**Kick-off: tracked ground-air drone**

Integrators who equip patrol and search-and-rescue teams want one machine that drives to save energy and flies where it can't drive. Each integrator fits its own sensors for one customer. We will build two a year.

What it has to do:
- Carry 3 kg on top, held by M3 screws near the middle and fed from the 44.4 V supply.
- Take off at 25 kg at most, payload included. Customers' flying permission ends there.
- Fly laden for 20 minutes, on 4.9 kW in hover. One failed lift motor must still allow a controlled landing.
- Drive at 10 km/h for two hours over grass, gravel and mud, climb 1 in 5, and survive dropping off a 100 mm kerb.
- Change between driving and flying in seconds, with nobody near it.
- Clear 130 mm under the body.
- Stay within 1.6 m long, 1.5 m wide with everything turning, and 0.5 m high without payload. It travels in a trailer.

What it has to accept:
- Battery packs the integrators already own: 22.2 V, 22 Ah, 195 × 62 × 91 mm, 2.5 kg each, with balancing built in. They must be isolated and charged without opening the machine.
- A vision computer inside, 105 × 105 × 65 mm, 12 V, 30 W.

Safety and service:
- The operator can stop all drives by radio, whatever the flight software does. A lost signal must not drop the machine out of the air.
- A worn track comes off with hand tools in the field.

We are a prototype builder with machining, sheet metal, polymer printing, routing, composites, welding and electronics benches. Outside suppliers cover castings, mouldings, springs, gears, plating and standard parts.

The designer's answer:

## What flying and landing ask for

The pieces add up to 24.4 kg without payload, so I size the lift for 27.4 kg with payload. The leads bring about 1 kg more, but the lift needn't grow for them, as the whole may take off at 25 kg at most.

- **Energy:** four packs, two in series and two in parallel, hold 44.4 V × 44 Ah = 1,950 Wh. At 4.9 kW that lasts 24 minutes, so 20 minutes uses 84% of it.
- **Landing:** there is no suspension. I take 630 N on one ground wheel for the kerb drop, an estimate to be tested.
- **Slope:** with 10% rolling drag, 1 in 5 needs 269 N × 0.294 = 79 N, or 40 N a track.

## Where rotors and tracks share the width

| Question | Chosen | Alternative | Why it loses |
|---|---|---|---|
| Rotor place | Inside the track loops | Outboard of tracks set close to the body | 1,430 mm wide would fit, but the track gauge falls from 770 to about 230 mm and whole blade discs stick out past the tracks |
| Changing mode | Nothing moves | Folding arms | A joint and a lock in every rotor's load path |
| Rotors | Eight, in four coaxial pairs | Four single ones of the same size | Each needs 1.76 N m against 1.3 rated, and one failure empties a corner |
| Track drive | Two belt stages, 10:1 | A lift motor directly on the sprocket | 1.3 N m rated, while the slope alone needs 1.6 |

The price is that the track shadows 57 × 568 / (π × 284²) = 13% of each disc.

## Lift

Each propeller must give 27.4 × 9.81 / 8 / 0.8 = 42.0 N, taking 20% coaxial loss. I estimate 1.1 N m at 4,400 rpm for the 568 mm propeller; the motor is rated 1.3 N m, 2.1 peak. At 6,000 rpm thrust rises by (6,000/4,400)² to 1.9 times laden weight, at 2.05 N m. If one motor stops, its partner needs 1.76 N m, within its peak.

The upper motors hang and the lower ones stand, so both propellers lie between the two cross tubes of their end.

## Tubes and plates that also take the landing

Four 30 × 1.5 mm tubes, 700 long, run right through the body and carry rotors and track frames alike. If one tube takes the whole wheel load, bending at the body wall is 630 N × 305 mm / 912 mm³ = 211 MPa. Cable holes and twist bring my estimate to 260, against about 500 MPa yield in 7075-T6. The cable holes sit in the tube's flank, away from the highest bending stress.

A forked 6 mm plate joins each motor to its tube. At the first clamp holes its two prongs see 630 × 43 / 98 mm³ = 275 MPa, with no help counted from the clamps. Two dowels set the track frame square to the tube.

## Track and its drive

Each loop has 145 links at 21 mm pitch. At 660 rpm the 12-tooth sprocket gives 660 × 12 × 0.021 × 60 = 10 km/h.

The track motor gives 0.32 N m. Through 12:30 and 15:60 teeth, less losses, that is 3 N m rated and 6 peak. On a 40.6 mm pitch radius it pulls 74 N, or 148 N peak. One belt stage can't do it: a 60-tooth drum nearly fills the space under the links' guide horns, and 10:1 would then need a 6-tooth pinion of 2.9 mm radius on a 5 mm shaft.

The belts clear the horns by 3 mm. A 3 mm channel between them lets soil out through holes in the drum. Motor and sprocket axle slide 1.5 mm each way to tension the belts.

Shorted windings only slow a track, and the machine would creep on a slope. So each track motor has a spring-applied brake in its tail, which holds without power. On 1 in 5 the laden machine pulls 269 N × 0.196 = 53 N, or 26 N a track. That is 1.1 N m at the sprocket and 0.11 at the motor; the brake holds 0.3. It makes the motor 24 mm longer, so the guard over the tail is 48 mm high. The track controller releases the brake to drive, and a stop sets it. A worn track still comes off: the opened loop lifts forward off the held sprocket.

Tail and shoulder idlers slide in slots and together take up one link. One closing link per loop has cap screws as hinge stubs, so a hex key opens the track.

## Box, packs and electronics

The body is a 1 mm aluminium box, 160 mm wide. The packs lie in pairs in the two rear bays, where their 10 kg balances the track drives in the nose. Electronics and computer stack in the front bay. The roof is phenolic laminate, so the antennas and radios under it can see out.

## Materials and making, at two a year

Nothing here repays a mould or die.

| Pieces | Material | Process and what it asks |
|---|---|---|
| Side walls, floor, roof rib | 7075-T6, 1 mm | Laser-cut; kept flat |
| End walls, bulkheads | 5052-H32, 1 mm | Laser-cut and bent; 12 mm flanges, 1 mm inside radius |
| Motor plates, cheeks | 7075-T6, 6 and 2 mm | Laser-cut; threads and fits finished by tool |
| Cross tubes | 7075-T6 | Sawn, drilled |
| Floor rails | 6063-T6 angle | Sawn, drilled |
| Corner and shelf blocks | 6061-T6 | Sawn, drilled, tapped |
| Brackets, half clamps | 6061-T6 | Milled; inside corners rounded |
| Sleeves, spacers, collars, washers | 6061-T6 | Turned |
| Axles; lay shafts | Stainless 303; 420 | Turned, with flats |
| Links, wheels, sprockets, body clamps, guards, trays | PA12 | Powder printed; bearing seats bored |
| Roof, shelves | Phenolic laminate | Routed |
| Pads, buffers, filter | Foam | Laser-cut |
| Power board | FR4 | Etched, assembled, varnished |

Carbon laminate would be lighter. I choose aluminium because it bends into flanges and holds tapped and reamed holes.

Motors, propellers, controllers, belts, pulleys, bearings and all electronics but the power board are bought.

## Leads, stop and isolation

Phase leads run unbroken inside the tubes to a plug in each speed controller. The plug's contacts clip in after threading, so a corner comes off without cutting a lead.

In each battery bay a loop key on the right wall joins two packs in series; pulling it isolates them. The charge socket is on the same wall. At a 350 A peak each key carries 175 A, but only if both bays share the current evenly. A 52% share would already overload a key for 180 A, so keys and sockets have 10 mm contacts for 400 A, 200 A of it lasting. One bay can then carry the whole peak, or the 110 A of hover. At 350 A its 10 mm² leads warm by some 6 K a second, which a peak of a few seconds allows.

The stop receiver is wired straight to the main switch, past the flight controller. Its contacts hold on a lost signal, and a separate lead tells the flight controller to stop the tracks, or return and land.

## Assembly and service

1. Fit board, trays and bulkheads to the floor, then bond and close the walls.
2. Slide the tubes through and tighten their clamps.
3. Build each track frame with its rotors, draw its leads through the tubes, and clamp it on.
4. Wire the front bay from above, then add the shelves.
5. Snap the links round the wheels, close the loops and set 80 N of preload.
6. Strap in the packs and screw down the roof.

## Check against the brief

| Target | Verdict |
|---|---|
| 3 kg payload, M3, 44.4 V | Mounting and feed met, with 24 tapped holes and a 3 A fuse; the mass is not, as the next line shows |
| 25 kg at take-off | **Missed:** 27.4 kg by the tally of pieces, and the leads, which the tally leaves out, add about 1 kg: 15 m of phase lead at 27 g a metre make 0.4 kg, all others some 0.6. So even the bare machine is too heavy, at 25.4 kg, and no payload is legal. Before release 28.4 − 25 = 3.4 kg must come out of the machine. The packs' 10 kg stays, so it has to be worked out what frame, tracks and drives can give up |
| 20 minutes, 4.9 kW | To be tested; estimate 110 A × 44.4 V = 4.9 kW |
| One lift motor failed | To be tested |
| 10 km/h, 1 in 5 | To be tested; 40 N needed, 74 N rated per track |
| Two hours' driving | To be tested; 975 W available; two 300 W track motors, their two 6 W brakes, a 133 W payload feed and some 40 W of electronics take about 785 W |
| 100 mm drop | To be tested |
| Mode change | Met: nothing to fold |
| 130 mm clearance | Met: 153 mm |
| 1.6 × 1.5 × 0.5 m | Met: 1,380 × 1,338 × 431 mm, idlers drawn fully out |
| Packs, computer, isolating, charging | Met; each loop key takes 400 A, more than the whole 350 A peak |
| Radio stop, lost signal | Met in the wiring; to be tested, also with a metal payload over the stop receiver under the middle roof panel |
| Track off with hand tools | Met |

Two changes needed before release are not in the model yet: the saving in weight, and a brake that holds each sprocket without the belts. What that brake weighs must be saved on top of the 3.4 kg.

Weak spots that stay open:
- The roof has no gasket, so this is not a machine for rain. I have yet to ask the integrators whether they need one; if so, the roof and the wall slots must be sealed, and the air outlets above the upper tubes shielded.
- The brakes hold through the belts: a track whose motor belt tears rolls free, which is dangerous on a slope. Hence the brake on the sprocket, named above.
- The belts run bare, and mud must be washed out. If they don't last two hours of it in the driving test, they need covers.
- Nylon creeps, so track preload is checked before every outing. At peak pull some 5 mm of track goes slack; should it jump teeth in the test, the controllers' peak current must come down.
- The ground wheels' rims reach an estimated 39 MPa in the drop, against 48 for the nylon. They would reach that at 775 N, so the drop force must be measured, and the rims made thicker if it comes near.
- A payload that covers the rear roof panel must bring its own antenna masts; the integrators' consent to that is still to be sought.

design.py (build123d, millimetres) builds the pieces and their assembly, and ends with product, the parts list, where each made piece names the folder of its shop programs. Part 1 of 3:

FILE: design.py
"""Hybrid tracked octocopter: eight coaxial rotors inside two track loops. The drives are at the front, -y."""
import math
from collections import namedtuple

from build123d import *


# ---------------------------------------------------------------- main axes
TRACK_X = 385  # middle plane of a track, and the rotor axes
ROTOR_Y = 300
LOWER_Z, UPPER_Z = 181, 349  # the cross tubes
BLADE_ANGLE = {"front left": (-47, 37), "front right": (-59, 27), "rear left": (49, -42), "rear right": (43, -44)}  # lower, upper
M3_CLEAR, M4_CLEAR, M5_CLEAR = 3.4, 4.5, 5.5
INSERT_D, INSERT_L = 4, 4  # heat-set insert M3
THREAD_PITCH = {3: 0.5, 4: 0.7, 5: 0.8, 16: 1}
SCREW_HEADS = {("ISO7380", 3): (5.7, 1.65, 2), ("ISO7380", 5): (9.5, 2.75, 3), ("ISO4762", 3): (5.5, 3, 2.5), ("ISO4762", 4): (7, 4, 3),
               ("ISO10642", 3): (6.72, 1.86, 2), ("ISO4026", 3): (3, 0, 1.5)}  # across, high, key

# ---------------------------------------------------------------- body
WALL, BEND_R, FLANGE = 1, 1, 12  # the sheet, and the flanges by which end walls and bulkheads are bonded to the side walls
BODY_X, BODY_Y = 80, 306  # half width and half length
INSIDE_X = BODY_X - WALL
WEB_X = INSIDE_X - WALL - BEND_R  # where a flange's bend begins
BODY_BOTTOM, BODY_TOP = 153, 380
FLOOR_Z = 162  # underside
DECK_Z = FLOOR_Z + WALL
ROOF_T, PANEL_T = 4, 1.5
ROOF_Z = BODY_TOP - ROOF_T
PANEL_Z = ROOF_Z - PANEL_T
ROOF_RIM, ROOF_BAR = 14, 12
BAR_Y = (-138, 78)  # the roof's cross bars: the front bulkhead stands under one, the roof rib under the other
BULKHEAD_Y = (BAR_Y[0], 72)  # the low rear bulkhead parts the two battery bays
REAR_BULKHEAD_TOP, RIB_FOOT = 274, 350
END_WALL_Y = 302  # outer face
EAR_R = 25.5  # the side wall round a tube
SLOT_PLAY, ROOF_SLOT_W, HEAD_TAB_H = 0.2, 2.2, 2  # a tab in its slot; the roof's slots are routed, and their tabs end well below its face
FLOOR_TABS = [(-205, 120), (-29, 190), (178, 170)]  # middle and length
ROOF_TABS = [(-230, 50), (-125, 50), (0, 90), (125, 50), (230, 50)]
WINDOW, WINDOW_Z = (90, 76), 325  # in the front bulkhead, above the packs
WAY_X, WAY_Z = 59, [(205, 250), (REAR_BULKHEAD_TOP, 321)]  # the leads pass the bulkheads along the side walls
BULKHEAD_FLANGE_Z = (WAY_Z[0][1], WAY_Z[1][0])  # between those ways
BULKHEAD_TABS = [(-41, 36), (41, 36)]
BLOCK_W, BLOCK_T, BLOCK_H, BLOCK_BOLT, BLOCK_THREAD = 12, 10, 20, 15, 7.5  # corner block
BLOCK_X = INSIDE_X - BLOCK_W / 2
FOOT_BLOCK_Y, ROOF_BLOCK_Y = ([y + k * (WALL + BLOCK_T) / 2 for y in plates for k in (-1, 1)] for plates in (BULKHEAD_Y, BAR_Y))
RAIL, RAIL_L, RAIL_END_Y = (15, 8, 1), 560, 260  # an angle under each edge of the floor bears the packs
RAIL_HOLES = sorted(k * y for k in (-1, 1) for y in (*FOOT_BLOCK_Y, RAIL_END_Y))  # alike from both ends
BAY_Y = [-BODY_Y, *BAR_Y, BODY_Y]
ROOF_SCREWS = [(k * BLOCK_X, y) for y in (-ROTOR_Y, *ROOF_BLOCK_Y, ROTOR_Y) for k in (-1, 1)]
CSK_D = 6.72  # head of ISO 10642 M3
PAYLOAD_Y, PAYLOAD_END_X = (-284, -250, -190, -68, -6, 56, 120, 182, 250, 284), 52  # tapped M3 along the roof frame's rims, and in its end bars
PAYLOAD_HOLES = [(k * x, y) for k in (-1, 1) for x, y in [*((BLOCK_X, y) for y in PAYLOAD_Y), (PAYLOAD_END_X, -ROTOR_Y), (PAYLOAD_END_X, ROTOR_Y)]]
INLET_X, INLET_Y, INLET, FILTER = 21, -287, (36, 12), (86, 20, 3)  # air inlets ahead of the power board, baffled by the lower front tube

# ---------------------------------------------------------------- tubes and their clamps
TUBE_D, TUBE_WALL, TUBE_L = 30, 1.5, 700
PHASE_HOLE_X, PHASE_HOLE_TILT, DRIVE_HOLE_X = 12, 60, 34  # cable entries in the flank, where a landing strains the tube least
GROMMET_HOLE, GROMMET_BORE, GROMMET_D, GROMMET_T = 14, 10, 18, 2
SLEEVE_D, SLEEVE_BORE, SLEEVE_L = 26.8, 24.5, 56  # bonded in: stiffens the tip and guards the leads from its edge
SLEEVE_RIM_D, SLEEVE_RIM_T, SLEEVE_RIM_EDGE = 29, 2, 1  # the motor plate's fork stops on this rim, which squares it to the tube
COLLAR_D, COLLAR_L, COLLAR_FLANGE, COLLAR_SLIT = 38, 32, 11, 2  # body clamp
TUBE_SEAT = TUBE_D + 0.2  # the tube slides through walls and clamps until the pinch screws are tightened
COLLAR_SCREW_R, COLLAR_SCREW_ANGLES = 20, (30, 120, 210, 300)
COLLAR_TOP = PANEL_Z - UPPER_Z
END_FLANGE_Z = (LOWER_Z + COLLAR_D / 2 + 0.5, UPPER_Z - COLLAR_D / 2 - 0.5)  # an end wall's flanges lie between the clamps
PINCH_HALF, PINCH_Y, PINCH_Z = 7, 21.5, 22

# ---------------------------------------------------------------- motor mounts
PLATE_T, PLATE_HALF, PLATE_FORK = 6, 26.5, 89
CLAMP_AT = (43, 83)  # from the rotor axis, along the tube
CLAMP_R, CLAMP_W, CLAMP_EAR_T, CLAMP_HALF, CLAMP_SCREW, CLAMP_FILLET = 18.5, 8, 5, 25.5, 22, 2.6
CLAMP_GAP, FORK_PLAY = 0.5, 0.3  # the saddle is screwed to the plate; the cap stands off it, so that its nuts squeeze the tube
BRACKET_T, BRACKET_HALF, BRACKET_EAR_T, BRACKET_EAR_R, BRACKET_FILLET = 5, 22, 5, 4.5, 3.2
BRACKET_SCREW_Y, BRACKET_SCREW_Z = 15.5, 14
DOWELS, DOWEL_D, DOWEL_L = [(0, -16), (0, 16)], 3, 10  # ISO 2338 m6: they set the C-frame square to the tube
DOWEL_TIGHT, DOWEL_FREE, DOWEL_SLOT = DOWEL_D - 0.02, DOWEL_D + 0.03, 1  # reamed in the motor plate; the bracket has a reamed hole and a slot
MOTOR_D, MOTOR_H, MOTOR_PCD, MOTOR_VENT = 62, 40, 30, 12  # base with four M4 on a 30 circle
MOTOR_SCREWS = [(MOTOR_PCD / 2 * math.cos(math.radians(a)), MOTOR_PCD / 2 * math.sin(math.radians(a))) for a in (45, 135, 225, 315)]
HUB_D, HUB_T, HUB_PILOT, HUB_SCREWS = 25, 8, 4, 12  # propeller hub: 4 mm pilot, two M3 at 12
WASHER_D, WASHER_T, WASHER_CHAMFER = 23, 2.5, 1
# A blade's sections: radius, leading edge, trailing edge, thickness, angle
BLADE = [(6, 10, -10, 7.6, 0), (26, 12, -12, 6.4, 7), (46, 15.5, -16, 5.2, 17), (66, 18, -23, 4.7, 19), (86, 19.5, -30.5, 4.5, 17), (106, 20, -34, 4.2, 14),
         (126, 20, -33.5, 3.9, 12), (146, 20, -31.5, 3.6, 10.5), (166, 19.5, -29, 3.3, 9), (186, 19, -26, 3, 8), (206, 18.5, -22.5, 2.7, 7.5),
         (226, 17.5, -18.5, 2.4, 6.5), (246, 16, -14.5, 2.1, 6), (266, 13, -11, 1.7, 5.5), (284, 5, -8, 1, 5.5)]

# ---------------------------------------------------------------- track and wheels
PITCH, LINKS = 21, 145
LINK_HALF, EAR_IN, ARM_IN, LINK_PLAY = 28.5, 24, 18.5, 0.3
BOSS_D, BLADE_HALF, ARM_ROOT_R, ARM_ROOT_L, ARM_H = 7.5, 12, 5, 8, 9.2
STUB_D, STUB_END, DIMPLE_D, DIMPLE_DEEP = 5.5, 26.3, 2, 0.5
LINK_EAR_R, EYE_PLAY, SPIKE, BLADE_T = 6, 0.5, 8, 4.6
BARB, RAMP_L, RAMP_RISE = 0.8, 3.5, 1.3  # the stub's way into its eye, on the ear's inner face
HORN_HALF, HORN_H = 10, 7.5  # the blade's inner side runs between a wheel's discs, and steers a slack track back on to them
LINK_BEND = (-50, 100)  # what a free hinge allows, outward and inward
SPROCKET_TEETH, GROUND_TEETH, IDLER_TEETH = 12, 13, 8
SPROCKET_LOBE, ROOT_PLAY = 12, 0.25  # across a sprocket's round tooth; under a crossbar
LOOP_W, LOOP_RISE, LOOP_WALL, LOOP_EYE, LOOP_FILLET = 9, 5.6, 2.3, 7, 3.5  # the looped tooth of the other wheels, which rises so far over the pitch circle
IDLER_RIM, IDLER_SPOKE, IDLER_BOSS_R = 3, 3, 12.5
GROUND_RIM, GROUND_SPOKE, GROUND_SPOKE_AT, GROUND_SPOKE_SPLAY = 7.5, (30, 3.4), (22.5, 4.5), 17  # five pairs of spokes; the rim bears a landing between them
GROUND_FILLET = 3  # where a spoke meets the rim
GROUND_SEAT = 1.2  # a ground wheel's rim rises so far beside each crossbar that it stands on
DISC_IN, DISC_OUT, WHEEL_HUB_D, WHEEL_HALF = 13, 17.5, 22, 19  # the links' arms and horns run 1 beside the discs, which guide them
BEARING_D, BEARING_W, SEAT_D = 16, 5, 15.95  # bored seats for sealed bearings 625 and 688
AXLE_D, DRIVE_AXLE_D, AXLE_COLLAR_D, DRIVE_COLLAR_D, END_PLAY = 5, 8, 8, 10, 0.1
AXLE_THREAD, DRIVE_THREAD, EDGE = 8, 11, 0.3  # tapped depths; chamfer on turned ends
COLLAR_PLAY, AXLE_COLLAR_L, AXLE_PLAY = 0.1, 3, 0.01  # the axles stand still, and slide into their bearings, g6
SPANNER_FLAT, SPACER_FLAT_L = 0.5, 6  # a spanner holds spacers and axles while their screws turn
CUP_FLOOR, WHEEL_PLAY = 1.2, 0.4  # the loose collar is a cup over the axle's end; its play outlasts a printed hub's tolerance


def pitch_radius(teeth):
    return PITCH / 2 / math.sin(math.pi / teeth)


# Axles in a C-frame: distance from the robot's middle, and height.
GROUND, RAMP, NOSE, TAIL, SHOULDER, CROWN = (324, SPIKE + pitch_radius(GROUND_TEETH)), (527, 139), (651, 264), (636, 264), (557, 383), (356, 396)
# Tail and shoulder idlers slide in slots, which together take up one whole link: from, to, direction
# They stand with the slack just taken up. For an outing they are drawn out to 80 N of preload, at which 10 N presses the top run down by 20, and clamped by their screws.
# The stretch of the links, about 13 in all, is the track's spring: it keeps every run taut up to a pull of 105 N
TAIL_SLOT, SHOULDER_SLOT = (-3, 7, 0), (0, 7.5, 60)
SAG = 9  # of the top run

# ---------------------------------------------------------------- C-frames
CHEEK_T, CHEEK_IN, CHEEK_HOLE = 2, WHEEL_HALF + AXLE_COLLAR_L, 3.2
CHEEK_OUT = CHEEK_IN + CHEEK_T
SPACER_D = 6
SPACERS = [(292, 140), (319, 138), (385, 74), (398, 104), (440, 97), (452, 120), (488, 114), (572, 171), (603, 207), (420, 396), (488, 392)]
REAR_SPACERS = [(594, 336), (613, 305)]
LEG_SCREWS = [(ROTOR_Y + k * BRACKET_SCREW_Y, LOWER_Z - PLATE_T / 2 - BRACKET_SCREW_Z) for k in (-1, 1)]
NECK_SCREWS = [(ROTOR_Y + k * BRACKET_SCREW_Y, UPPER_Z + PLATE_T / 2 + BRACKET_SCREW_Z) for k in (-1, 1)]
LEG_TOP, NECK_FOOT = LOWER_Z - PLATE_T / 2 - BRACKET_T - 0.2, UPPER_Z + PLATE_T / 2 + BRACKET_T + 0.2
ARM_SLOPE, ARM_ABOVE, ARM_BELOW = (SHOULDER[1] - CROWN[1]) / (SHOULDER[0] - CROWN[0]), 11, 13  # the top arm, about its axles

# ---------------------------------------------------------------- track drive: two stages of toothed belt, 10 to 1
# A belt's cords lie above the pulley's tips, its back above the cords; half of a tooth is given as (along, depth)
Belt = namedtuple("Belt", "pitch width cords back tooth")
T5 = Belt(5, 10, 0.42, 0.6, [(1.33, 0), (0.89, 1.2)])
GT3 = Belt(3, 10, 0.38, 0.9, [(0.9, 0), (0.78, 0.65), (0.35, 1.14)])
MOTOR_TEETH, PULLEY_TEETH, MOTOR_FLANGE_D = 12, 30, 22
PULLEY_SPOKES, PULLEY_SPOKE_W, PULLEY_WINDOW_R, PULLEY_CORNER = 5, 4, (9, 19.5), 3.5
PINION_TEETH, DRUM_TEETH = 15, 60  # the links' horns pass 3 above the belts
DRUM_BELT_X, DRUM_HOLE_AT, DRUM_HOLE_D = 7, 19, 11
SOIL_CHANNEL, SOIL_CHANNEL_R = 3, 20  # between the belts, which press soil out of the grooves into it; it opens into the drum's holes
FIRST_STAGE, SECOND_STAGE = (T5, PULLEY_TEETH, MOTOR_TEETH, 37), (GT3, DRUM_TEETH, PINION_TEETH, 81)  # teeth of both pulleys and of the belt
BELT_TAKE_UP = 1.5  # motor and sprocket axle slide so far each way, to fit the belts and tension them to 35 and 100 N a run
DISC_SCREW_R, DISC_SCREW_ANGLES, DISC_PLAY = 22, (30, 150, 270), 0.3  # the sprocket's outboard disc comes off, so that the belts slide on
LAY_ANGLE, DRIVE_ANGLE = 120, 138  # from the sprocket to the lay shaft, and from there to the motor
DRIVE_MOTOR_D, DRIVE_MOTOR_L, DRIVE_BRAKE_L, DRIVE_MOTOR_PCD, DRIVE_PILOT = 36, 86, 24, 25, 12  # face with four M3 on a 25 circle; a spring-applied brake fills the tail
DRIVE_ROTOR_D, DRIVE_SOCKET_D, DRIVE_SOCKET_Z = 15, 10, 7
LAY_D, LAY_BODY_D, LAY_BEARING_D, FLAT = 5, 6, 11, 0.5  # flanged bearing F685
LAY_SEAT_D, LAY_GRIP = LAY_BEARING_D - 0.01, 0.006  # reamed N7 in the cheeks; the shaft is k5
LAY_SHOULDER, LAY_OUT, LAY_IN = CHEEK_IN - 1 - END_PLAY, 26.5, 42
LAY_SEAT_END, LAY_PULLEY_SEAT_D = LAY_SHOULDER + BEARING_W + END_PLAY, LAY_D - 0.02  # the pulley slides on
FIRST_BELT_X, PULLEY_FACE, PULLEY_HUB_L = 36.75, 10.5, 5
PINION_FACE = 25.5
LAY_PULLEY_HUB = -(PULLEY_FACE + PULLEY_HUB_L) / 2
MOTOR_PULLEY_HUB, PINION_HUB = LAY_PULLEY_HUB - 1, (PINION_FACE + PULLEY_HUB_L) / 2
LAY_FLATS, LAY_FLAT_L = [(LAY_BODY_D, PINION_HUB), (LAY_D, FIRST_BELT_X + LAY_PULLEY_HUB)], 5
DRIVE_CABLE_D, TIES_AT = 6, (440, 505)
GAP_HALF = 20  # the outboard cheek is open here for the motor
GUARD_SPAN, GUARD_LEG, GUARD_H, GUARD_T, GUARD_N, GUARD_FOOT_T = 23, 8, 48, 6, (-4, 18), 4
GUARD_INSERTS = [(k * (GUARD_SPAN + GUARD_LEG / 2), n) for k in (-1, 1) for n in (2, 12)]
GUARD_TAIL = (52, 0)

# ---------------------------------------------------------------- electrics
ESC_L, ESC_W, ESC_H, ESC_EAR_T, ESC_SCREWS = 66, 34, 19, 3, (75, 41)
ESC_Y, ESC_Z = 59, (229, 295)
ESC_LEAD, ESC_LEAD_H, WIRE_SLOT_Y, WIRE_SLOT, LIP = 11, 11.5, (15, 108), (32, 12), 1.2  # a lined slot passes an XT60 plug
PHASE_PLUG, PHASE_PLUG_IN, PHASE_PLUG_PLAY, PHASE_PIN_D, PHASE_PIN_L = (30, 8, 10), 4, 0.1, 4, 8  # in each speed controller's outer end
PACK_L, PACK_W, PACK_H = 195, 62, 91  # a bay takes packs up to 5 longer and 3 thicker
TRAY_Y, TRAY_L, TRAY_T, TRAY_RIM, TRAY_SCREWS, PAD_T = (-33, 177.5), 180, 5, 1.3, (100, 160), 2
PACK_PLAY, PACK_HANDLE = 4, (16, 72, 24)
BUFFER, BUFFER_Z, BUFFER_HOLE, TAIL_BUFFER, TAIL_BUFFER_Z = (114, 84, 6), 216, 8, (114, 40, 25), 238  # foam at both ends of each pair of packs
PACK_PLUS, PACK_MINUS = (20, -32), (-20, -18)  # a pack's two sockets; each takes only its own pole's plug
STRAP_Y, STRAP_W, STRAP_T = 50, 20, 1.5
PACK_Z = DECK_Z + TRAY_T + PAD_T
STACK_Y, STACK_W, STACK_L, STACK_R, STACK_POSTS = -211, 126, 122, 5, (116, 110)  # board and shelves in the front bay
HEXAGON_STANDOFF_M, HEXAGON_STANDOFF_L, HEXAGON_STANDOFF_AF, HEXAGON_STANDOFF_DEPTH = 3, 10, 5.5, 5.0  # under the power board
POST_H, POST_D, BOARD_T, SHELF_T = 80, 8, 1.6, 2  # on posts so stout, the stack's modes lie above the rotors' speed in hover
BOARD_Z = DECK_Z + HEXAGON_STANDOFF_L
SHELF_Z = (BOARD_Z + BOARD_T + POST_H, BOARD_Z + BOARD_T + 2 * POST_H + SHELF_T)
SHELF_EAR_Y, SHELF_EAR_W, SHELF_BLOCK_END = 50, 14, 6  # the control shelf's ears are screwed to blocks on the side walls
SHELF_BLOCK_L = SHELF_BLOCK_END + BULKHEAD_Y[0] - WALL / 2 - STACK_Y - SHELF_EAR_Y  # the rear ones reach the front bulkhead
ESC_PLUG_X, ESC_PLUG_Y, XT60_PITCH = 47, (33, 17, 1, -15), 7.2  # on the power board
TRACK_PLUG_X, TRACK_PLUG_Y, XT30_PITCH = 47, -34, 5
TERMINAL_X, TERMINAL_Y = (14, 30), 32  # two 250 A terminals for each pole
TERMINAL_PINS, TERMINAL_PITCH, TERMINAL_HOLE = 5, 2.54, 1.475  # each has a square of press-fit pins
AUX_PLUGS = {"logic": (0, 19), "computer": (-14, -54), "flight controller": (12, -54), "payload": (-36, -54)}
COMPUTER, COMPUTER_SCREWS, COMPUTER_PORTS, SOCKET_H = (105, 105, 65), (86, 86), ((-14, 16), (-8, 30)), 2
TRACK_CONTROLLER, TRACK_CONTROLLER_X, TRACK_SUPPLY_Y = (38, 67, 18), 44, -16
AUTOPILOT, DAMPER_H, DAMPER_GRID = (44, 44, 22), 8, 32
GNSS, GNSS_Y, GNSS_COAX_X = (40, 24, 12), 46, (8, 14)
ANTENNA, ANTENNAS = (30, 30, 10), [((-49, 101), 0), ((49, 265), -90)]  # under the rear roof panel, 190 apart, which gives the heading: place and way of the lead
RADIO, RADIOS = (50, 22, 12), {"Radio": (-30, -30), "Stop receiver": (30, -30)}  # under the middle roof panel, which lets their waves through
MAIN_SWITCH, MAIN_SWITCH_Z, MAIN_SWITCH_SCREWS = (80, 40, 17), 228, 56  # on the front face of the front bulkhead
MAIN_SWITCH_INLETS, INLET_DEEP, OUTLET_RISE, SIGNAL_PITCH = (13, 29), 6, 5, 4
MAIN_SWITCH_Y = BULKHEAD_Y[0] - WALL / 2
# On the right wall, as (y, z): a loop key for each pair of packs, in line with the two poles that it joins
ISOLATOR, ISOLATOR_AT = (30, 16, 17), [(y + (PACK_PLUS[1] + PACK_MINUS[1]) / 2, 338) for y in TRAY_Y]
KEY_H, KEY_PIN_D, KEY_PIN_L, KEY_PITCH = 12, 10, 12, PACK_MINUS[1] - PACK_PLUS[1]
CHARGER, CHARGER_AT = (16, 8.5, 14), (MAIN_SWITCH_Y - 8, 262)  # on the right wall, as (y, z)
SOCKET_EAR, SOCKET_FLANGE_T = 5, 2
SOCKETS = {"Charge socket": (CHARGER, [CHARGER_AT], 90), "Isolator socket": (ISOLATOR, ISOLATOR_AT, 0)}  # size, places and slant

UP = (Align.CENTER, Align.CENTER, Align.MIN)
DOWN = (Align.CENTER, Align.CENTER, Align.MAX)


# ================================================================ geometry
def polar(centre, radius, degrees):
    return centre[0] + radius * math.cos(math.radians(degrees)), centre[1] + radius * math.sin(math.radians(degrees))


def grid(w, h):
    return [(i * w / 2, j * h / 2) for i in (-1, 1) for j in (-1, 1)]


def rounded(corners):
    """A polygon through (x, y, radius of that corner)."""
    face = Face(Wire.make_polygon([c[:2] for c in corners]))
    for x, y, radius in corners:
        if radius:
            face = face.fillet_2d(radius, [face.vertices().sort_by_distance((x, y, 0))[0]])
    return face if face.normal_at().Z > 0 else -face


def mirrored(half):
    """An outline that is symmetric about x = 0, from the corners of its right half."""
    return rounded(half + [(-x, z, r) for x, z, r in half[::-1]])


def belt_geometry(kind, large, small, teeth):
    """Pitch radii, slant of the runs and centre distance of a belt from a large pulley to a pinion."""
    r1, r2, centres = large * kind.pitch / math.tau, small * kind.pitch / math.tau, teeth * kind.pitch / 4
    for _ in range(20):
        slant = math.asin((r1 - r2) / centres)
        centres = (teeth * kind.pitch - r1 * (math.pi + 2 * slant) - r2 * (math.pi - 2 * slant)) / 2 / math.cos(slant)
    return r1, r2, slant, centres


def belt_mesh(stage, groove):
    """Where the belt's first tooth lies, and the pinion's groove, for a groove of the large pulley. Degrees from the line of centres."""
    r1, r2, slant, centres = belt_geometry(*stage)
    first = (math.pi / 2 - slant - math.radians(groove)) * r1 % stage[0].pitch
    return first, math.degrees(math.pi / 2 - slant - (first - centres * math.cos(slant)) / r2)


def tip_radius(kind, teeth):
    return teeth * kind.pitch / math.tau - kind.cords


LAY = polar(NOSE, belt_geometry(*SECOND_STAGE)[3], LAY_ANGLE)
LAY_E = belt_geometry(*FIRST_STAGE)[3]
DRIVE = polar(LAY, LAY_E, DRIVE_ANGLE)


def by_drive(e, n):
    """A point of the front frame: e from the motor toward the lay shaft, n toward the track."""
    return polar(polar(DRIVE, -e, DRIVE_ANGLE), n, DRIVE_ANGLE - 90)


def on_arm(u, above):
    return u, CROWN[1] + ARM_SLOPE * (u - CROWN[0]) + above


DRIVE_MOTOR_SCREWS = [by_drive(*polar((0, 0), DRIVE_MOTOR_PCD / 2, a)) for a in (45, 135, 225, 315)]


def track_wheels(tail):
    """(y, z, teeth) of one track's wheels, in the order in which the track passes them, from the lower run's front end."""
    rear = [(GROUND, GROUND_TEETH), (RAMP, IDLER_TEETH), ((tail, TAIL[1]), IDLER_TEETH), (SHOULDER, IDLER_TEETH), (CROWN, IDLER_TEETH)]
    front = [(CROWN, IDLER_TEETH), (SHOULDER, IDLER_TEETH), (NOSE, SPROCKET_TEETH), (RAMP, IDLER_TEETH), (GROUND, GROUND_TEETH)]
    return [(u, z, n) for (u, z), n in rear] + [(-u, z, n) for (u, z), n in front]


def track_hinges(tail, sag, travel=0):
    """The hinges of a track, a pitch apart, the first so far behind the front ground wheel; and the length that is left over."""
    wheels, legs = track_wheels(tail), []
    for (y0, z0, n0), (y1, z1, n1) in zip(wheels[-1:] + wheels, wheels):
        span, step = math.hypot(y1 - y0, z1 - z0), pitch_radius(n0) - pitch_radius(n1)
        legs.append((math.atan2(z1 - z0, y1 - y0) + math.asin(step / span), math.sqrt(span**2 - step**2)))
    wraps = [(after[0] - before[0]) % math.tau * pitch_radius(n) for before, after, (_, _, n) in zip(legs, legs[1:] + legs, wheels)]
    loop = sum(wraps) + sum(run for _, run in legs)

    def point(s):
        s, k = s % loop, 0
        while s > legs[k][1] + wraps[k]:
            s, k = s - legs[k][1] - wraps[k], k + 1
        (y, z, n), (heading, run) = wheels[k], legs[k]
        heading, short = heading + max(s - run, 0) / pitch_radius(n), max(run - s, 0)
        hang = 4 * sag * short * s / run**2 if (-y, z) == CROWN else 0
        return y + pitch_radius(n) * math.sin(heading) - short * math.cos(heading), z - pitch_radius(n) * math.cos(heading) - short * math.sin(heading) - hang

    s, hinges = travel, [point(travel)]
    for _ in range(LINKS):
        s += PITCH
        for _ in range(5):
            s += PITCH - math.dist(point(s), hinges[-1])
        hinges.append(point(s))
    return hinges[:-1], s - travel - loop


def running_hinges(travel):
    """As the links pass over the wheels, the top run takes up what they give."""
    sag = SAG
    for _ in range(5):
        hinges, over = track_hinges(TAIL_SET, sag, travel)
        sag = math.sqrt(sag**2 + 3 / 4 * CROWN[0] * over)
    return hinges


def link_bends(hinges):
    """How far each link is bent inward from the one before it, in degrees."""
    ways = [math.degrees(math.atan2(b[1] - a[1], b[0] - a[0])) for a, b in zip(hinges, hinges[1:] + hinges)]
    return [math.remainder(way - before, 360) for before, way in zip(ways[-1:] + ways, ways)]


TAIL_SET = TAIL[0]  # the tail idler is drawn back in its slots until the slack is taken up
for _ in range(10):
    TAIL_SET += 0.8 * track_hinges(TAIL_SET, SAG)[1]
HINGES = track_hinges(TAIL_SET, SAG)[0]


def links_near(y, z):
    return sorted(range(LINKS), key=lambda k: math.dist(HINGES[k], (y, z)))


CLOSING_LINK = links_near(0, CROWN[1])[0]  # the loop is closed in the middle of the top run
SHOW_PITCHES, SHOW_STEPS = SPROCKET_TEETH, 5


def wheel_angle(y, z):
    """Direction of the pocket in which a crossbar sits."""
    hinge = HINGES[links_near(y, z)[0]]
    return math.degrees(math.atan2(hinge[1] - z, hinge[0] - y))


def nearest_groove(angle, wanted, teeth):
    return wanted + math.remainder(angle - wanted, 360 / teeth)


SECOND_LINE, FIRST_LINE = 180 - LAY_ANGLE, 180 - DRIVE_ANGLE  # lines of centres, from +y
SPROCKET_TURN = wheel_angle(-NOSE[0], NOSE[1])
SECOND_PHASE, LAY_TURN = belt_mesh(SECOND_STAGE, SPROCKET_TURN - SECOND_LINE)
LAY_TURN = nearest_groove(LAY_TURN + SECOND_LINE, FIRST_LINE + 90, PINION_TEETH)
FIRST_PHASE, DRIVE_TURN = belt_mesh(FIRST_STAGE, LAY_TURN - FIRST_LINE)
DRIVE_TURN = nearest_groove(DRIVE_TURN + FIRST_LINE, FIRST_LINE + 90, MOTOR_TEETH)


# ================================================================ sketches that several plates share
def holes(points, d):
    with BuildSketch(mode=Mode.PRIVATE) as sketch:
        with Locations(*points):
            Circle(d / 2)
    return sketch.sketch


def slots(places, width=WALL + SLOT_PLAY):
    """Slots for tabs: (x, y, length of the tab)."""
    with BuildSketch(mode=Mode.PRIVATE) as sketch:
        for x, y, length in places:
            with Locations((x, y)):
                SlotCenterToCenter(length + SLOT_PLAY, width)
    return sketch.sketch


def with_tabs(face, tabs):
    """Adds tabs (x, y, length, height, direction) to a plate's edges."""
    for x, y, length, height, direction in tabs:
        face += Location((x, y), direction) * Face.make_rect(2 * height, length)
    return face


def plate(sketch, thickness):
    with BuildPart() as part:
        extrude(sketch, amount=thickness, dir=(0, 0, 1))
    return part.part


# ================================================================ body
def flanged(web, low, high):
    """A plate whose side edges are bent up between two heights, to lie against the side walls."""
    inner = INSIDE_X - WALL
    section = rounded([(WEB_X - 1, 0, 0), (INSIDE_X, 0, BEND_R + WALL), (INSIDE_X, FLANGE, 0), (inner, FLANGE, 0), (inner, WALL, BEND_R), (WEB_X - 1, WALL, 0)])
    with BuildPart() as part:
        extrude(web, amount=WALL, dir=(0, 0, 1))
        with BuildSketch(Plane.XZ.offset(-high)):
            add(section)
            mirror(about=Plane.YZ)
        extrude(amount=high - low, dir=(0, -1, 0))
    return part.part


def side_wall():
    tubes = [(k * ROTOR_Y, z) for k in (-1, 1) for z in (LOWER_Z, UPPER_Z)]
    top = [c for y, length in ROOF_TABS for c in ((y - length / 2, ROOF_Z, 0.5), (y - length / 2, BODY_TOP, 1), (y + length / 2, BODY_TOP, 1), (y + length / 2, ROOF_Z, 0.5))]
    reach = ROTOR_Y + EAR_R
    end = [(BODY_Y, ROOF_Z, 0), (reach, UPPER_Z + 13, 14), (reach, UPPER_Z - 16, 16), (BODY_Y, UPPER_Z - 28, 4),
           (BODY_Y, LOWER_Z + 28, 4), (reach, LOWER_Z + 16, 16), (reach, LOWER_Z - 13, 14), (BODY_Y + 2, BODY_BOTTOM, 14)]
    outline = rounded(top + end + [(-y, z, r) for y, z, r in end[::-1]])
    with BuildSketch() as wall:
        add(outline)
        add(holes(tubes, TUBE_SEAT), mode=Mode.SUBTRACT)
        for y, z in tubes:
            ring = [polar((0, 0), COLLAR_SCREW_R, a) for a in COLLAR_SCREW_ANGLES]
            add(holes([(y + math.copysign(1, y) * u, z + (v if z == UPPER_Z else -v)) for u, v in ring], M3_CLEAR), mode=Mode.SUBTRACT)
        add(holes([(k * ESC_Y + u, z + v) for k in (-1, 1) for z in ESC_Z for u, v in grid(*ESC_SCREWS)], M3_CLEAR), mode=Mode.SUBTRACT)
        with Locations(*[(k * y, z) for k in (-1, 1) for y in WIRE_SLOT_Y for z in ESC_Z]):
            SlotOverall(*WIRE_SLOT, rotation=90, mode=Mode.SUBTRACT)
        add(slots([(y, FLOOR_Z + WALL / 2, length) for y, length in FLOOR_TABS]), mode=Mode.SUBTRACT)
    return wall.sketch


def make_side_wall():
    return plate(side_wall(), WALL)


def socket_screws(size, centre, slant):
    """A panel socket has an ear at each end."""
    return [polar(centre, k * (size[0] / 2 + SOCKET_EAR), slant) for k in (-1, 1)]


def unit_screws(size):
    """A small unit has two tapped holes in its underside, on its long axis."""
    return [(k * (size[0] / 2 - 6), 0) if size[0] > size[1] else (0, k * (size[1] / 2 - 6)) for k in (-1, 1)]


SWITCH_SCREWS = [(k * MAIN_SWITCH_SCREWS / 2, MAIN_SWITCH_Z) for k in (-1, 1)]


def make_right_side_wall():
    with BuildSketch() as wall:
        add(side_wall())
        for size, centres, slant in SOCKETS.values():
            with Locations(*centres):
                RectangleRounded(size[0] + 0.4, size[1] + 0.4, 2, rotation=slant, mode=Mode.SUBTRACT)
            add(holes([point for centre in centres for point in socket_screws(size, centre, slant)], M3_CLEAR), mode=Mode.SUBTRACT)
    return plate(wall.sketch, WALL)


def end_wall():
    tongue, near, (low, high) = INSIDE_X - COLLAR_L - 1, TUBE_D / 2 + 0.5, END_FLANGE_Z
    return mirrored([(tongue, LOWER_Z + near, 1), (tongue, low, 1.6), (WEB_X, low, 0), (WEB_X, high, 0), (tongue, high, 1.6), (tongue, UPPER_Z - near, 1)])


def make_end_wall():
    return flanged(end_wall(), *END_FLANGE_Z)


def make_floor():
    tongue, notch = INSIDE_X - COLLAR_L - 1, ROTOR_Y - 17
    end = [(INSIDE_X, notch, 0), (tongue, notch, 2), (tongue, ROTOR_Y, 2), (-tongue, ROTOR_Y, 2), (-tongue, notch, 2), (-INSIDE_X, notch, 0)]
    outline = with_tabs(rounded(end + [(-x, -y, r) for x, y, r in end]), [(k * INSIDE_X, y, length, WALL, 0) for k in (-1, 1) for y, length in FLOOR_TABS])
    with BuildSketch() as floor:
        add(outline)
        add(slots([(x, y, length) for y in BULKHEAD_Y for x, length in BULKHEAD_TABS]), mode=Mode.SUBTRACT)
        add(holes([(k * BLOCK_X, y) for k in (-1, 1) for y in RAIL_HOLES], M3_CLEAR), mode=Mode.SUBTRACT)
        add(holes([(x, tray + y) for tray in TRAY_Y for x, y in grid(*TRAY_SCREWS)], M3_CLEAR), mode=Mode.SUBTRACT)
        add(holes([(x, STACK_Y + y) for x, y in grid(*STACK_POSTS)], M3_CLEAR), mode=Mode.SUBTRACT)
        with Locations((-INLET_X, INLET_Y), (INLET_X, INLET_Y)):  # cooling air comes in here, and leaves above the upper tubes
            SlotOverall(*INLET, mode=Mode.SUBTRACT)
    return plate(floor.sketch, WALL)


def make_floor_rail():  # its corner is the y axis: the floor lies on z = 0, and the side wall against x = 0
    wide, high, thick = RAIL
    with BuildPart() as rail:
        Box(wide, RAIL_L, thick, align=(Align.MIN, Align.CENTER, Align.MIN))
        Box(thick, RAIL_L, high, align=(Align.MIN, Align.CENTER, Align.MIN))
        with Locations(*[(INSIDE_X - BLOCK_X, y) for y in RAIL_HOLES]):
            Hole(M3_CLEAR / 2)
    return rail.part


def make_inlet_filter():  # open-cell foam, which keeps spray and grit out
    with BuildSketch() as pad:
        RectangleRounded(*FILTER[:2], 3)
    return plate(pad.sketch, FILTER[2])


WAYS = [corner for low, high in WAY_Z for corner in ((WEB_X, low, 0), (WAY_X, low, 5), (WAY_X, high, 5), (WEB_X, high, 0))]
FOOT_TABS, HEAD_TABS = ([(x, z, length, height, 90) for x, length in BULKHEAD_TABS] for z, height in ((DECK_Z, WALL), (ROOF_Z, HEAD_TAB_H)))
FOOT_BOLTS, HEAD_BOLTS = ([(k * BLOCK_X, z) for k in (-1, 1)] for z in (DECK_Z + BLOCK_BOLT, PANEL_Z - BLOCK_BOLT))


def front_bulkhead():  # whole ahead of the packs; their leads pass through its window
    with BuildSketch(mode=Mode.PRIVATE) as web:
        add(with_tabs(mirrored([(WEB_X, DECK_Z, 0), *WAYS, (WEB_X, ROOF_Z, 0)]), FOOT_TABS + HEAD_TABS))
        with Locations((0, WINDOW_Z)):
            RectangleRounded(*WINDOW, 10, mode=Mode.SUBTRACT)
        add(holes(FOOT_BOLTS + HEAD_BOLTS + SWITCH_SCREWS, M3_CLEAR), mode=Mode.SUBTRACT)
    return web.sketch


def make_front_bulkhead():
    return flanged(front_bulkhead(), *BULKHEAD_FLANGE_Z)


def rear_bulkhead():
    with BuildSketch(mode=Mode.PRIVATE) as web:
        add(with_tabs(mirrored([(WEB_X, DECK_Z, 0), *WAYS[:5]]), FOOT_TABS))
        add(holes(FOOT_BOLTS, M3_CLEAR), mode=Mode.SUBTRACT)
    return web.sketch


def make_rear_bulkhead():
    return flanged(rear_bulkhead(), *BULKHEAD_FLANGE_Z)


def make_roof_rib():
    with BuildSketch() as rib:
        add(with_tabs(mirrored([(INSIDE_X - SLOT_PLAY, RIB_FOOT, 2), (INSIDE_X - SLOT_PLAY, ROOF_Z, 0)]), HEAD_TABS))
        add(holes(HEAD_BOLTS, M3_CLEAR), mode=Mode.SUBTRACT)
    return plate(rib.sketch, WALL)


def make_roof_frame():
    floor = INSIDE_X - SLOT_PLAY
    notches = [c for y, length in ROOF_TABS for c in ((BODY_X, y - length / 2 - 2.5, 0), (floor, y - length / 2 - 1.5, 1.6), (floor, y + length / 2 + 1.5, 1.6), (BODY_X, y + length / 2 + 2.5, 0))]
    half = [(BODY_X, -BODY_Y, 2), *notches, (BODY_X, BODY_Y, 2)]
    outline = rounded(half + [(-x, y, r) for x, y, r in half[::-1]])
    edges = [-BODY_Y + ROOF_BAR, *[y + k * ROOF_BAR / 2 for y in BAR_Y for k in (-1, 1)], BODY_Y - ROOF_BAR]
    with BuildPart() as frame:
        with BuildSketch():
            add(outline)
            for front, rear in zip(edges[::2], edges[1::2]):
                with Locations((0, (front + rear) / 2)):
                    RectangleRounded(2 * (BODY_X - ROOF_RIM), rear - front, 2, mode=Mode.SUBTRACT)
            add(slots([(x, y, length) for y in BAR_Y for x, length in BULKHEAD_TABS], ROOF_SLOT_W), mode=Mode.SUBTRACT)
            add(holes(PAYLOAD_HOLES, 3), mode=Mode.SUBTRACT)  # the panels close them from below
        extrude(amount=ROOF_T)
        with Locations(*[(x, y, ROOF_T) for x, y in ROOF_SCREWS]):
            CounterSinkHole(M3_CLEAR / 2, CSK_D / 2, counter_sink_angle=90)
    return frame.part


def roof_panel(bay):
    front, rear = BAY_Y[bay : bay + 2]
    with BuildSketch() as panel:
        with Locations((0, (front + rear) / 2)):
            RectangleRounded(2 * INSIDE_X - 0.4, rear - front - WALL - 0.4, 2)
        add(holes([(x, y) for x, y in ROOF_SCREWS if front < y < rear], M3_CLEAR), mode=Mode.SUBTRACT)
    return plate(panel.sketch, PANEL_T)


def make_front_roof_panel():
    return roof_panel(0)


def make_middle_roof_panel():
    return roof_panel(1)


def make_rear_roof_panel():
    return roof_panel(2)


def make_corner_block():  # tapped from the end at z = 0 and bolted across
    with BuildPart() as block:
        Box(BLOCK_W, BLOCK_T, BLOCK_H, align=DOWN)
        Cylinder(1.5, BLOCK_THREAD, align=DOWN, mode=Mode.SUBTRACT)
        Cylinder(1.25, BLOCK_THREAD + 2, align=DOWN, mode=Mode.SUBTRACT)
        with Locations((0, 0, -BLOCK_BOLT)):
            Cylinder(M3_CLEAR / 2, BLOCK_T, rotation=(90, 0, 0), mode=Mode.SUBTRACT)
    return block.part


def body_clamp(hand):
    """A flange for the side wall at z = 0 and a slit collar. +x is toward the body's end, +y toward roof or floor."""
    screws = [polar((0, 0), COLLAR_SCREW_R, a) for a in COLLAR_SCREW_ANGLES]
    with BuildPart() as clamp:
        with BuildSketch():
            Circle(COLLAR_D / 2)
            Rectangle(2 * PINCH_HALF, COLLAR_TOP, align=(Align.CENTER, Align.MIN))
        extrude(amount=COLLAR_L)
        with BuildSketch():
            for angle in COLLAR_SCREW_ANGLES:
                with Locations(polar((0, 0), COLLAR_SCREW_R - 2, angle)):
                    SlotCenterToCenter(4, 8.4, rotation=angle)
        extrude(amount=COLLAR_FLANGE)
        Cylinder(TUBE_SEAT / 2, COLLAR_L, align=UP, mode=Mode.SUBTRACT)
        chamfer([e for e in clamp.edges().filter_by(GeomType.CIRCLE) if abs(e.radius - TUBE_SEAT / 2) < 0.01], 0.6)
        with Locations((0, 4, COLLAR_FLANGE)):  # the slits free the collar from its flange
            Box(COLLAR_SLIT, COLLAR_D, COLLAR_L, align=(Align.CENTER, Align.MIN, Align.MIN), mode=Mode.SUBTRACT)
            Box(2 * COLLAR_D, COLLAR_D, COLLAR_SLIT, align=(Align.CENTER, Align.MIN, Align.MIN), mode=Mode.SUBTRACT)
        with Locations(*screws):
            Cylinder(INSERT_D / 2, INSERT_L + 2, align=UP, mode=Mode.SUBTRACT)
        with Locations(Plane((-PINCH_HALF, PINCH_Y, PINCH_Z), z_dir=(1, 0, 0))):
            Cylinder(INSERT_D / 2, INSERT_L + 1, align=UP, mode=Mode.SUBTRACT)
            Cylinder(M3_CLEAR / 2, 2 * PINCH_HALF, align=UP, mode=Mode.SUBTRACT)
        with Locations(Plane((0, COLLAR_TOP, INSIDE_X - BLOCK_X), z_dir=(0, -1, 0))):  # takes a roof screw
            Cylinder(INSERT_D / 2, INSERT_L + 2, align=UP, mode=Mode.SUBTRACT)
        if hand < 0:
            mirror(about=Plane.YZ, mode=Mode.REPLACE)
    return clamp.part


def make_body_clamp():
    return body_clamp(1)


def make_mirrored_body_clamp():
    return body_clamp(-1)


# ================================================================ tubes and motor mounts
TUBE_HOLES = [(k * x, (0, math.sin(math.radians(tilt)), -math.cos(math.radians(tilt)))) for k in (-1, 1) for x, tilt in ((PHASE_HOLE_X, PHASE_HOLE_TILT), (DRIVE_HOLE_X, 90))]


def make_cross_tube():
    with BuildPart() as tube:
        with BuildSketch(Plane.YZ):
            Circle(TUBE_D / 2)
            Circle(TUBE_D / 2 - TUBE_WALL, mode=Mode.SUBTRACT)
        extrude(amount=TUBE_L / 2, both=True)
        for x, way in TUBE_HOLES:
            with Locations(Plane((x, 0, 0), z_dir=way)):
                Cylinder(GROMMET_HOLE / 2, TUBE_D, align=UP, mode=Mode.SUBTRACT)
    return tube.part


def make_tube_sleeve():  # z = 0 is the tube's end
    with BuildPart() as sleeve:
        Cylinder(SLEEVE_RIM_D / 2, SLEEVE_RIM_T, align=UP)
        chamfer(sleeve.edges().sort_by(Axis.Z)[-1], SLEEVE_RIM_EDGE)
        Cylinder(SLEEVE_D / 2, SLEEVE_L, align=DOWN)
        Hole(SLEEVE_BORE / 2)
        rings = sleeve.edges().filter_by(GeomType.CIRCLE).group_by(Axis.Z)
        chamfer([*rings[0], rings[-1].sort_by(SortBy.RADIUS)[0]], EDGE)
    return sleeve.part


CLAMP_SCREWS = [(-x, k * CLAMP_SCREW) for x in CLAMP_AT for k in (-1, 1)]

def make_motor_plate():
    tip, half = TUBE_L / 2 - TRACK_X, TUBE_D / 2 + FORK_PLAY
    side = [(PLATE_HALF, PLATE_HALF, 16), (-PLATE_FORK, PLATE_HALF, 5), (-PLATE_FORK, half, 1), (tip + SLEEVE_RIM_T, half, 1.8)]
    outline = rounded(side + [(x, -y, r) for x, y, r in side[::-1]])
    with BuildSketch() as sketch:
        add(outline)
        Circle(MOTOR_VENT / 2, mode=Mode.SUBTRACT)
        add(holes(MOTOR_SCREWS, M4_CLEAR), mode=Mode.SUBTRACT)
        add(holes(DOWELS, DOWEL_TIGHT), mode=Mode.SUBTRACT)
        add(holes(CLAMP_SCREWS, 3), mode=Mode.SUBTRACT)  # tapped M3
    return plate(sketch.sketch, PLATE_T)


def half_clamp(gap):
    """The tube's axis is z; the ears stand this gap off the motor plate."""
    ear_top = PLATE_T / 2 + CLAMP_EAR_T
    with BuildPart() as clamp:
        with BuildSketch() as section:
            Circle(CLAMP_R)
            Rectangle(2 * CLAMP_HALF, 2 * ear_top)
            fillet([v for v in section.vertices() if abs(v.Y - ear_top) < 0.01 and abs(v.X) < CLAMP_R], CLAMP_FILLET)
            Circle(TUBE_D / 2, mode=Mode.SUBTRACT)
            split(bisect_by=Plane.ZX.offset(PLATE_T / 2 + gap))
        extrude(amount=CLAMP_W / 2, both=True)
        with Locations((-CLAMP_SCREW, 0), (CLAMP_SCREW, 0)):
            Cylinder(M3_CLEAR / 2, 2 * ear_top + 1, rotation=(90, 0, 0), mode=Mode.SUBTRACT)
    return clamp.part


def make_clamp_cap():
    return half_clamp(CLAMP_GAP)


def make_clamp_saddle():
    return half_clamp(0)


def bracket_ear():
    """One side of the frame bracket, seen along the tube: two round-topped ears on the base."""
    near, far, top = BRACKET_SCREW_Y - BRACKET_EAR_R, BRACKET_SCREW_Y + BRACKET_EAR_R, BRACKET_SCREW_Z + BRACKET_EAR_R
    half = [(BRACKET_HALF, 0, 0), (BRACKET_HALF, BRACKET_T + 3, 0), (far, top, 4), (near, top, 4), (near, BRACKET_T + 1, BRACKET_FILLET)]
    return rounded(half + [(-y, z, r) for y, z, r in half[::-1]])


def dowel_slot():
    with BuildSketch(mode=Mode.PRIVATE) as slot:
        with Locations(DOWELS[1]):
            SlotCenterToCenter(DOWEL_SLOT, DOWEL_FREE, rotation=90)
    return slot.sketch


def make_frame_bracket():
    ear = bracket_ear()
    with BuildPart() as bracket:
        Box(2 * CHEEK_OUT, 2 * BRACKET_HALF, BRACKET_T, align=UP)
        with BuildSketch(Plane.YZ.offset(-CHEEK_IN), Plane.YZ.offset(CHEEK_IN - BRACKET_EAR_T)):
            add(ear)
            with Locations((-BRACKET_SCREW_Y, BRACKET_SCREW_Z), (BRACKET_SCREW_Y, BRACKET_SCREW_Z)):
                Circle(1.5, mode=Mode.SUBTRACT)
        extrude(amount=BRACKET_EAR_T)
        Hole(MOTOR_VENT / 2)
        with Locations(*MOTOR_SCREWS):
            Hole(M4_CLEAR / 2)
        with Locations(DOWELS[0]):
            Hole(DOWEL_FREE / 2)
        extrude(dowel_slot(), amount=BRACKET_T, mode=Mode.SUBTRACT)
    return bracket.part


def make_propeller_washer():
    with BuildPart() as washer:
        Cylinder(WASHER_D / 2, WASHER_T, align=UP)
        chamfer(washer.edges().sort_by(Axis.Z)[-1], WASHER_CHAMFER)
        Hole(HUB_PILOT / 2)
        with Locations((-HUB_SCREWS / 2, 0), (HUB_SCREWS / 2, 0)):
            Hole(M3_CLEAR / 2)
    return washer.part


# ================================================================ C-frames: x is the distance from the robot's middle, y the height
LOWER_ARM = [(595, 210, 80), (560, 173, 80), (510, 145, 80), (333, 92, 27), (322, LEG_TOP, 2), (278, LEG_TOP, 2), (302, 55, 10), (322, 43, 14), (374, 62, 60), (527, 120, 60), (570, 152, 80), (612, 200, 80)]
TOP_ARM = [(*on_arm(571, ARM_ABOVE + 1), 12), (*on_arm(338, ARM_ABOVE), 20), (278, 372, 5), (278, NECK_FOOT, 2), (322, NECK_FOOT, 3), (*on_arm(350, -ARM_BELOW), 14), (*on_arm(554, -ARM_BELOW), 10)]
NOSE_OUT, NOSE_IN = [(670, 266, 16)], [(635, 266, 14)]
CHEEK_HOLES = [*SPACERS, *LEG_SCREWS, *NECK_SCREWS, GROUND, RAMP, CROWN]


def tension_slot(axle, start, end, direction, width=CHEEK_HOLE):
    with BuildSketch(mode=Mode.PRIVATE) as sketch:
        with Locations(polar(axle, (start + end) / 2, direction)):
            SlotCenterToCenter(end - start, width, rotation=direction)
    return sketch.sketch


def belt_slot(centre, direction, width):  # along a belt's line of centres
    return tension_slot(centre, -BELT_TAKE_UP, BELT_TAKE_UP, direction, width)


def make_rear_cheek():
    outline = rounded([*LOWER_ARM[:-2], (567, 154, 80), (608, 203, 80), (656, 264, 20), *TOP_ARM, (623, 264, 20)])
    with BuildSketch() as cheek:
        add(outline)
        add(holes(CHEEK_HOLES + REAR_SPACERS, CHEEK_HOLE), mode=Mode.SUBTRACT)
        add([tension_slot(TAIL, *TAIL_SLOT), tension_slot(SHOULDER, *SHOULDER_SLOT)], mode=Mode.SUBTRACT)
    return plate(cheek.sketch, CHEEK_T)


def make_drive_cheek():  # inboard, at the front: it carries the track motor
    outline = rounded([*LOWER_ARM, *NOSE_OUT, (*by_drive(GAP_HALF, 18), 60), (*by_drive(-GAP_HALF, 20), 40), *TOP_ARM, (*by_drive(-13, -17), 12), (*by_drive(16, -17), 20), *NOSE_IN])
    with BuildSketch() as cheek:
        add(outline)
        add([holes(CHEEK_HOLES, CHEEK_HOLE), holes([LAY], LAY_SEAT_D)], mode=Mode.SUBTRACT)
        add([tension_slot(SHOULDER, *SHOULDER_SLOT), belt_slot(NOSE, LAY_ANGLE, M5_CLEAR), belt_slot(DRIVE, DRIVE_ANGLE, DRIVE_PILOT + 0.2)], mode=Mode.SUBTRACT)
        add([belt_slot(screw, DRIVE_ANGLE, CHEEK_HOLE) for screw in DRIVE_MOTOR_SCREWS], mode=Mode.SUBTRACT)
    return plate(cheek.sketch, CHEEK_T)


def make_lower_outer_cheek():
    outline = rounded([*LOWER_ARM, *NOSE_OUT, (*by_drive(32, 19), 20), (*by_drive(GAP_HALF, 19), 2), (*by_drive(GAP_HALF, -12), 2), *NOSE_IN])
    with BuildSketch() as cheek:
        add(outline)
        add(holes([p for p in CHEEK_HOLES if p[1] < NOSE[1]] + [by_drive(e, n) for e, n in [*GUARD_INSERTS, GUARD_TAIL] if e > 0], CHEEK_HOLE), mode=Mode.SUBTRACT)
        add([holes([LAY], LAY_SEAT_D), belt_slot(NOSE, LAY_ANGLE, M5_CLEAR)], mode=Mode.SUBTRACT)
    return plate(cheek.sketch, CHEEK_T)


def make_upper_outer_cheek():
    outline = rounded([(*by_drive(-GAP_HALF, 20), 2), *TOP_ARM, (*by_drive(-GAP_HALF, -8), 2)])
    with BuildSketch() as cheek:
        add(outline)
        add(holes([p for p in CHEEK_HOLES if p[1] > NOSE[1]] + [by_drive(e, n) for e, n in GUARD_INSERTS if e < 0], CHEEK_HOLE), mode=Mode.SUBTRACT)
        add(tension_slot(SHOULDER, *SHOULDER_SLOT), mode=Mode.SUBTRACT)
    return plate(cheek.sketch, CHEEK_T)


def drive_guard(hand):
    """Bridges the gap in the outboard cheek over the motor's tail; its foot curls round the lay shaft's bearing."""
    out, inner = GUARD_SPAN + GUARD_LEG, GUARD_H - GUARD_T
    half = [(out, 0, 0), (out, GUARD_H - 9, 9), (out - 9, GUARD_H, 9)]
    hollow = [(-GUARD_SPAN, 0, 0), (-GUARD_SPAN, inner - 5, 4), (5 - GUARD_SPAN, inner, 4)]
    arch = rounded(half + [(-e, h, r) for e, h, r in half[::-1]] + hollow + [(-e, h, r) for e, h, r in hollow[::-1]])
    foot = rounded([(GUARD_SPAN + 1, 4, 0), (LAY_E + 6, 4, 0), (GUARD_TAIL[0] - 4.5, -4.5, 2), (GUARD_TAIL[0] + 4.5, -4.5, 4), (GUARD_TAIL[0] + 4.5, 4, 4), (LAY_E + 7, 14, 8), (GUARD_SPAN + 1, 14, 0)])
    with BuildPart() as guard:
        with BuildSketch(Plane.XZ.offset(-GUARD_N[1])):
            add(arch)
        extrude(amount=GUARD_N[1] - GUARD_N[0])
        fillet([e for f in guard.faces().filter_by(Axis.Y) for e in f.edges() if e.center().Z > 1], 2)
        with BuildSketch():
            add(foot)
            with Locations((LAY_E, 0)):
                Circle(LAY_BEARING_D / 2 + 1, mode=Mode.SUBTRACT)
            with Locations(GUARD_TAIL):
                Circle(M3_CLEAR / 2, mode=Mode.SUBTRACT)
        extrude(amount=GUARD_FOOT_T)
        with Locations(*GUARD_INSERTS):
            Cylinder(INSERT_D / 2, INSERT_L + 3, align=UP, mode=Mode.SUBTRACT)
        if hand < 0:
            mirror(about=Plane.XZ, mode=Mode.REPLACE)
    return guard.part


def make_right_drive_guard():
    return drive_guard(1)


def make_left_drive_guard():
    return drive_guard(-1)


def tapped_rod(d, thread, depth, collar=0):
    """Spans between the cheeks, tapped at both ends. An axle has a collar at one end, and leaves room for its cup at the other."""
    top = CHEEK_IN - CUP_FLOOR if collar else CHEEK_IN
    with BuildPart() as rod:
        with Locations((0, 0, -CHEEK_IN)):
            Cylinder(d / 2, CHEEK_IN + top, align=UP)
            if collar:
                Cylinder(collar / 2, AXLE_COLLAR_L, align=UP)
        ends = rod.edges().filter_by(GeomType.CIRCLE).sort_by(Axis.Z)
        chamfer([ends[0], ends[-1]], EDGE)
        with Locations((0, 0, AXLE_COLLAR_L / 2 - CHEEK_IN if collar else 0)), PolarLocations((collar or d) / 2, 2):
            Box(2 * SPANNER_FLAT, collar or d, AXLE_COLLAR_L if collar else SPACER_FLAT_L, mode=Mode.SUBTRACT)
        with Locations(Plane.XY.offset(top), Plane.YX.offset(CHEEK_IN)):
            Cylinder(thread / 2, depth, align=DOWN, mode=Mode.SUBTRACT)
            Cylinder((thread - THREAD_PITCH[thread]) / 2, depth + 4 * THREAD_PITCH[thread], align=DOWN, mode=Mode.SUBTRACT)
    return rod.part


def make_cheek_spacer():
    return tapped_rod(SPACER_D, 3, AXLE_THREAD)


def make_wheel_axle():
    return tapped_rod(AXLE_D - AXLE_PLAY, 3, AXLE_THREAD, AXLE_COLLAR_D)


def make_sprocket_axle():
    return tapped_rod(DRIVE_AXLE_D - AXLE_PLAY, 5, DRIVE_THREAD, DRIVE_COLLAR_D)


def ring(bore, d, height):
    with BuildPart() as part:
        Cylinder(d / 2, height, align=UP)
        Hole(bore / 2)
    return part.part


def cup(axle_d, d, hole):  # gives the axle's thin end a broad face on the cheek
    with BuildPart() as collar:
        Cylinder(d / 2, AXLE_COLLAR_L - WHEEL_PLAY, align=UP)
        Cylinder((axle_d + COLLAR_PLAY) / 2, AXLE_COLLAR_L - WHEEL_PLAY - CUP_FLOOR, align=UP, mode=Mode.SUBTRACT)
        Hole(hole / 2)
    return collar.part


def make_wheel_collar():
    return cup(AXLE_D, AXLE_COLLAR_D, M3_CLEAR)


def make_sprocket_collar():
    return cup(DRIVE_AXLE_D, DRIVE_COLLAR_D, M5_CLEAR)


def make_lay_shaft():  # +z is inboard; two flats, a quarter turn apart, for each pulley's set screws
    with BuildPart() as shaft:
        with Locations((0, 0, -LAY_OUT)):
            Cylinder(LAY_PULLEY_SEAT_D / 2, LAY_OUT + LAY_IN, align=UP)
            Cylinder((LAY_D + LAY_GRIP) / 2, LAY_OUT + LAY_SEAT_END, align=UP)
        ends = shaft.edges().filter_by(GeomType.CIRCLE).sort_by(Axis.Z)
        chamfer([ends[0], ends[-1]], EDGE)
        Cylinder(LAY_BODY_D / 2, 2 * LAY_SHOULDER)
        for d, z in LAY_FLATS:
            with Locations((0, 0, z)), PolarLocations(d / 2, 2, angular_range=180):
                Box(2 * FLAT, d, LAY_FLAT_L, mode=Mode.SUBTRACT)
    return shaft.part


# ================================================================ track and wheels: printed nylon
def track_link(stubs):
    """The crossbar lies along x, the ears a pitch further along y; -z is the tread side."""
    side, clear, floor = EAR_IN - LINK_PLAY, LINK_EAR_R + 0.6, STUB_END - BARB
    arm = rounded([(ARM_IN, -clear, 0), (side, -clear, 0), (side, clear, 0), (LINK_HALF, PITCH - clear, 0), (LINK_HALF, 28, 0), (EAR_IN, 28, 0), (EAR_IN, PITCH - clear, 0), (ARM_IN, ARM_ROOT_L, 0)])
    eye_y, eye_r = PITCH + 0.03 - EYE_PLAY / 2, (STUB_D + EYE_PLAY) / 2  # in a taut track the stub bears on the far side of its eye
    with BuildPart() as link:
        with BuildSketch(Plane.YZ.offset(ARM_IN)):
            Circle(ARM_ROOT_R)
            Rectangle(PITCH, ARM_H, align=(Align.MIN, Align.CENTER))
            with Locations((PITCH, 0)):
                Circle(LINK_EAR_R)
                Polygon((-4.2, -3.2), (-0.5, -SPIKE), (0.5, -SPIKE), (4.2, -3.2), align=None)
        extrude(amount=LINK_HALF - ARM_IN)
        extrude(arm, amount=2 * SPIKE, both=True, mode=Mode.INTERSECT)
        with Locations(Plane.YZ.offset(BLADE_HALF - 1)):
            Cylinder(BOSS_D / 2, ARM_IN - BLADE_HALF + 2, align=UP)
        with Locations(Plane.YZ.offset(side)):
            if stubs:
                Cylinder(STUB_D / 2, STUB_END - side, align=UP)
                with Locations((0, 0, STUB_END - side)):
                    Cylinder(DIMPLE_D / 2, DIMPLE_DEEP, align=DOWN, mode=Mode.SUBTRACT)
            else:
                Cylinder(INSERT_D / 2, INSERT_L + 2, align=DOWN, mode=Mode.SUBTRACT)
        with Locations(Plane.YZ.offset(EAR_IN - 1) * Pos(eye_y, 0)):
            Cylinder(eye_r, LINK_HALF, align=UP, mode=Mode.SUBTRACT)
        # The next link's stub slides down a groove on the unloaded side, and a ramp springs the ear over it
        with BuildSketch(Plane.XZ.offset(-eye_y)):
            foot, mouth = LINK_EAR_R + 1 - RAMP_L, LINK_EAR_R + 1
            Polygon((EAR_IN - 1, 0), (floor, 0), (floor, foot), (floor + RAMP_RISE, mouth), (EAR_IN - 1, mouth), align=None)
        extrude(amount=eye_r, both=True, mode=Mode.SUBTRACT)
        with BuildSketch(Plane.XZ):  # the blade grips soft ground; its inner side is the guide horn
            Polygon((0, HORN_H), (0, -7.5), (6, -7.5), (BLADE_HALF, -3), (BLADE_HALF, BOSS_D / 2 + 0.5), (HORN_HALF, HORN_H), align=None)
        extrude(amount=BLADE_T / 2, both=True)
        mirror(about=Plane.YZ)
    return link.part


def make_track_link():
    return track_link(stubs=True)


def make_closing_link():  # the heads of two cap screws are its stubs, so that the loop is closed and opened with a key
    return track_link(stubs=False)
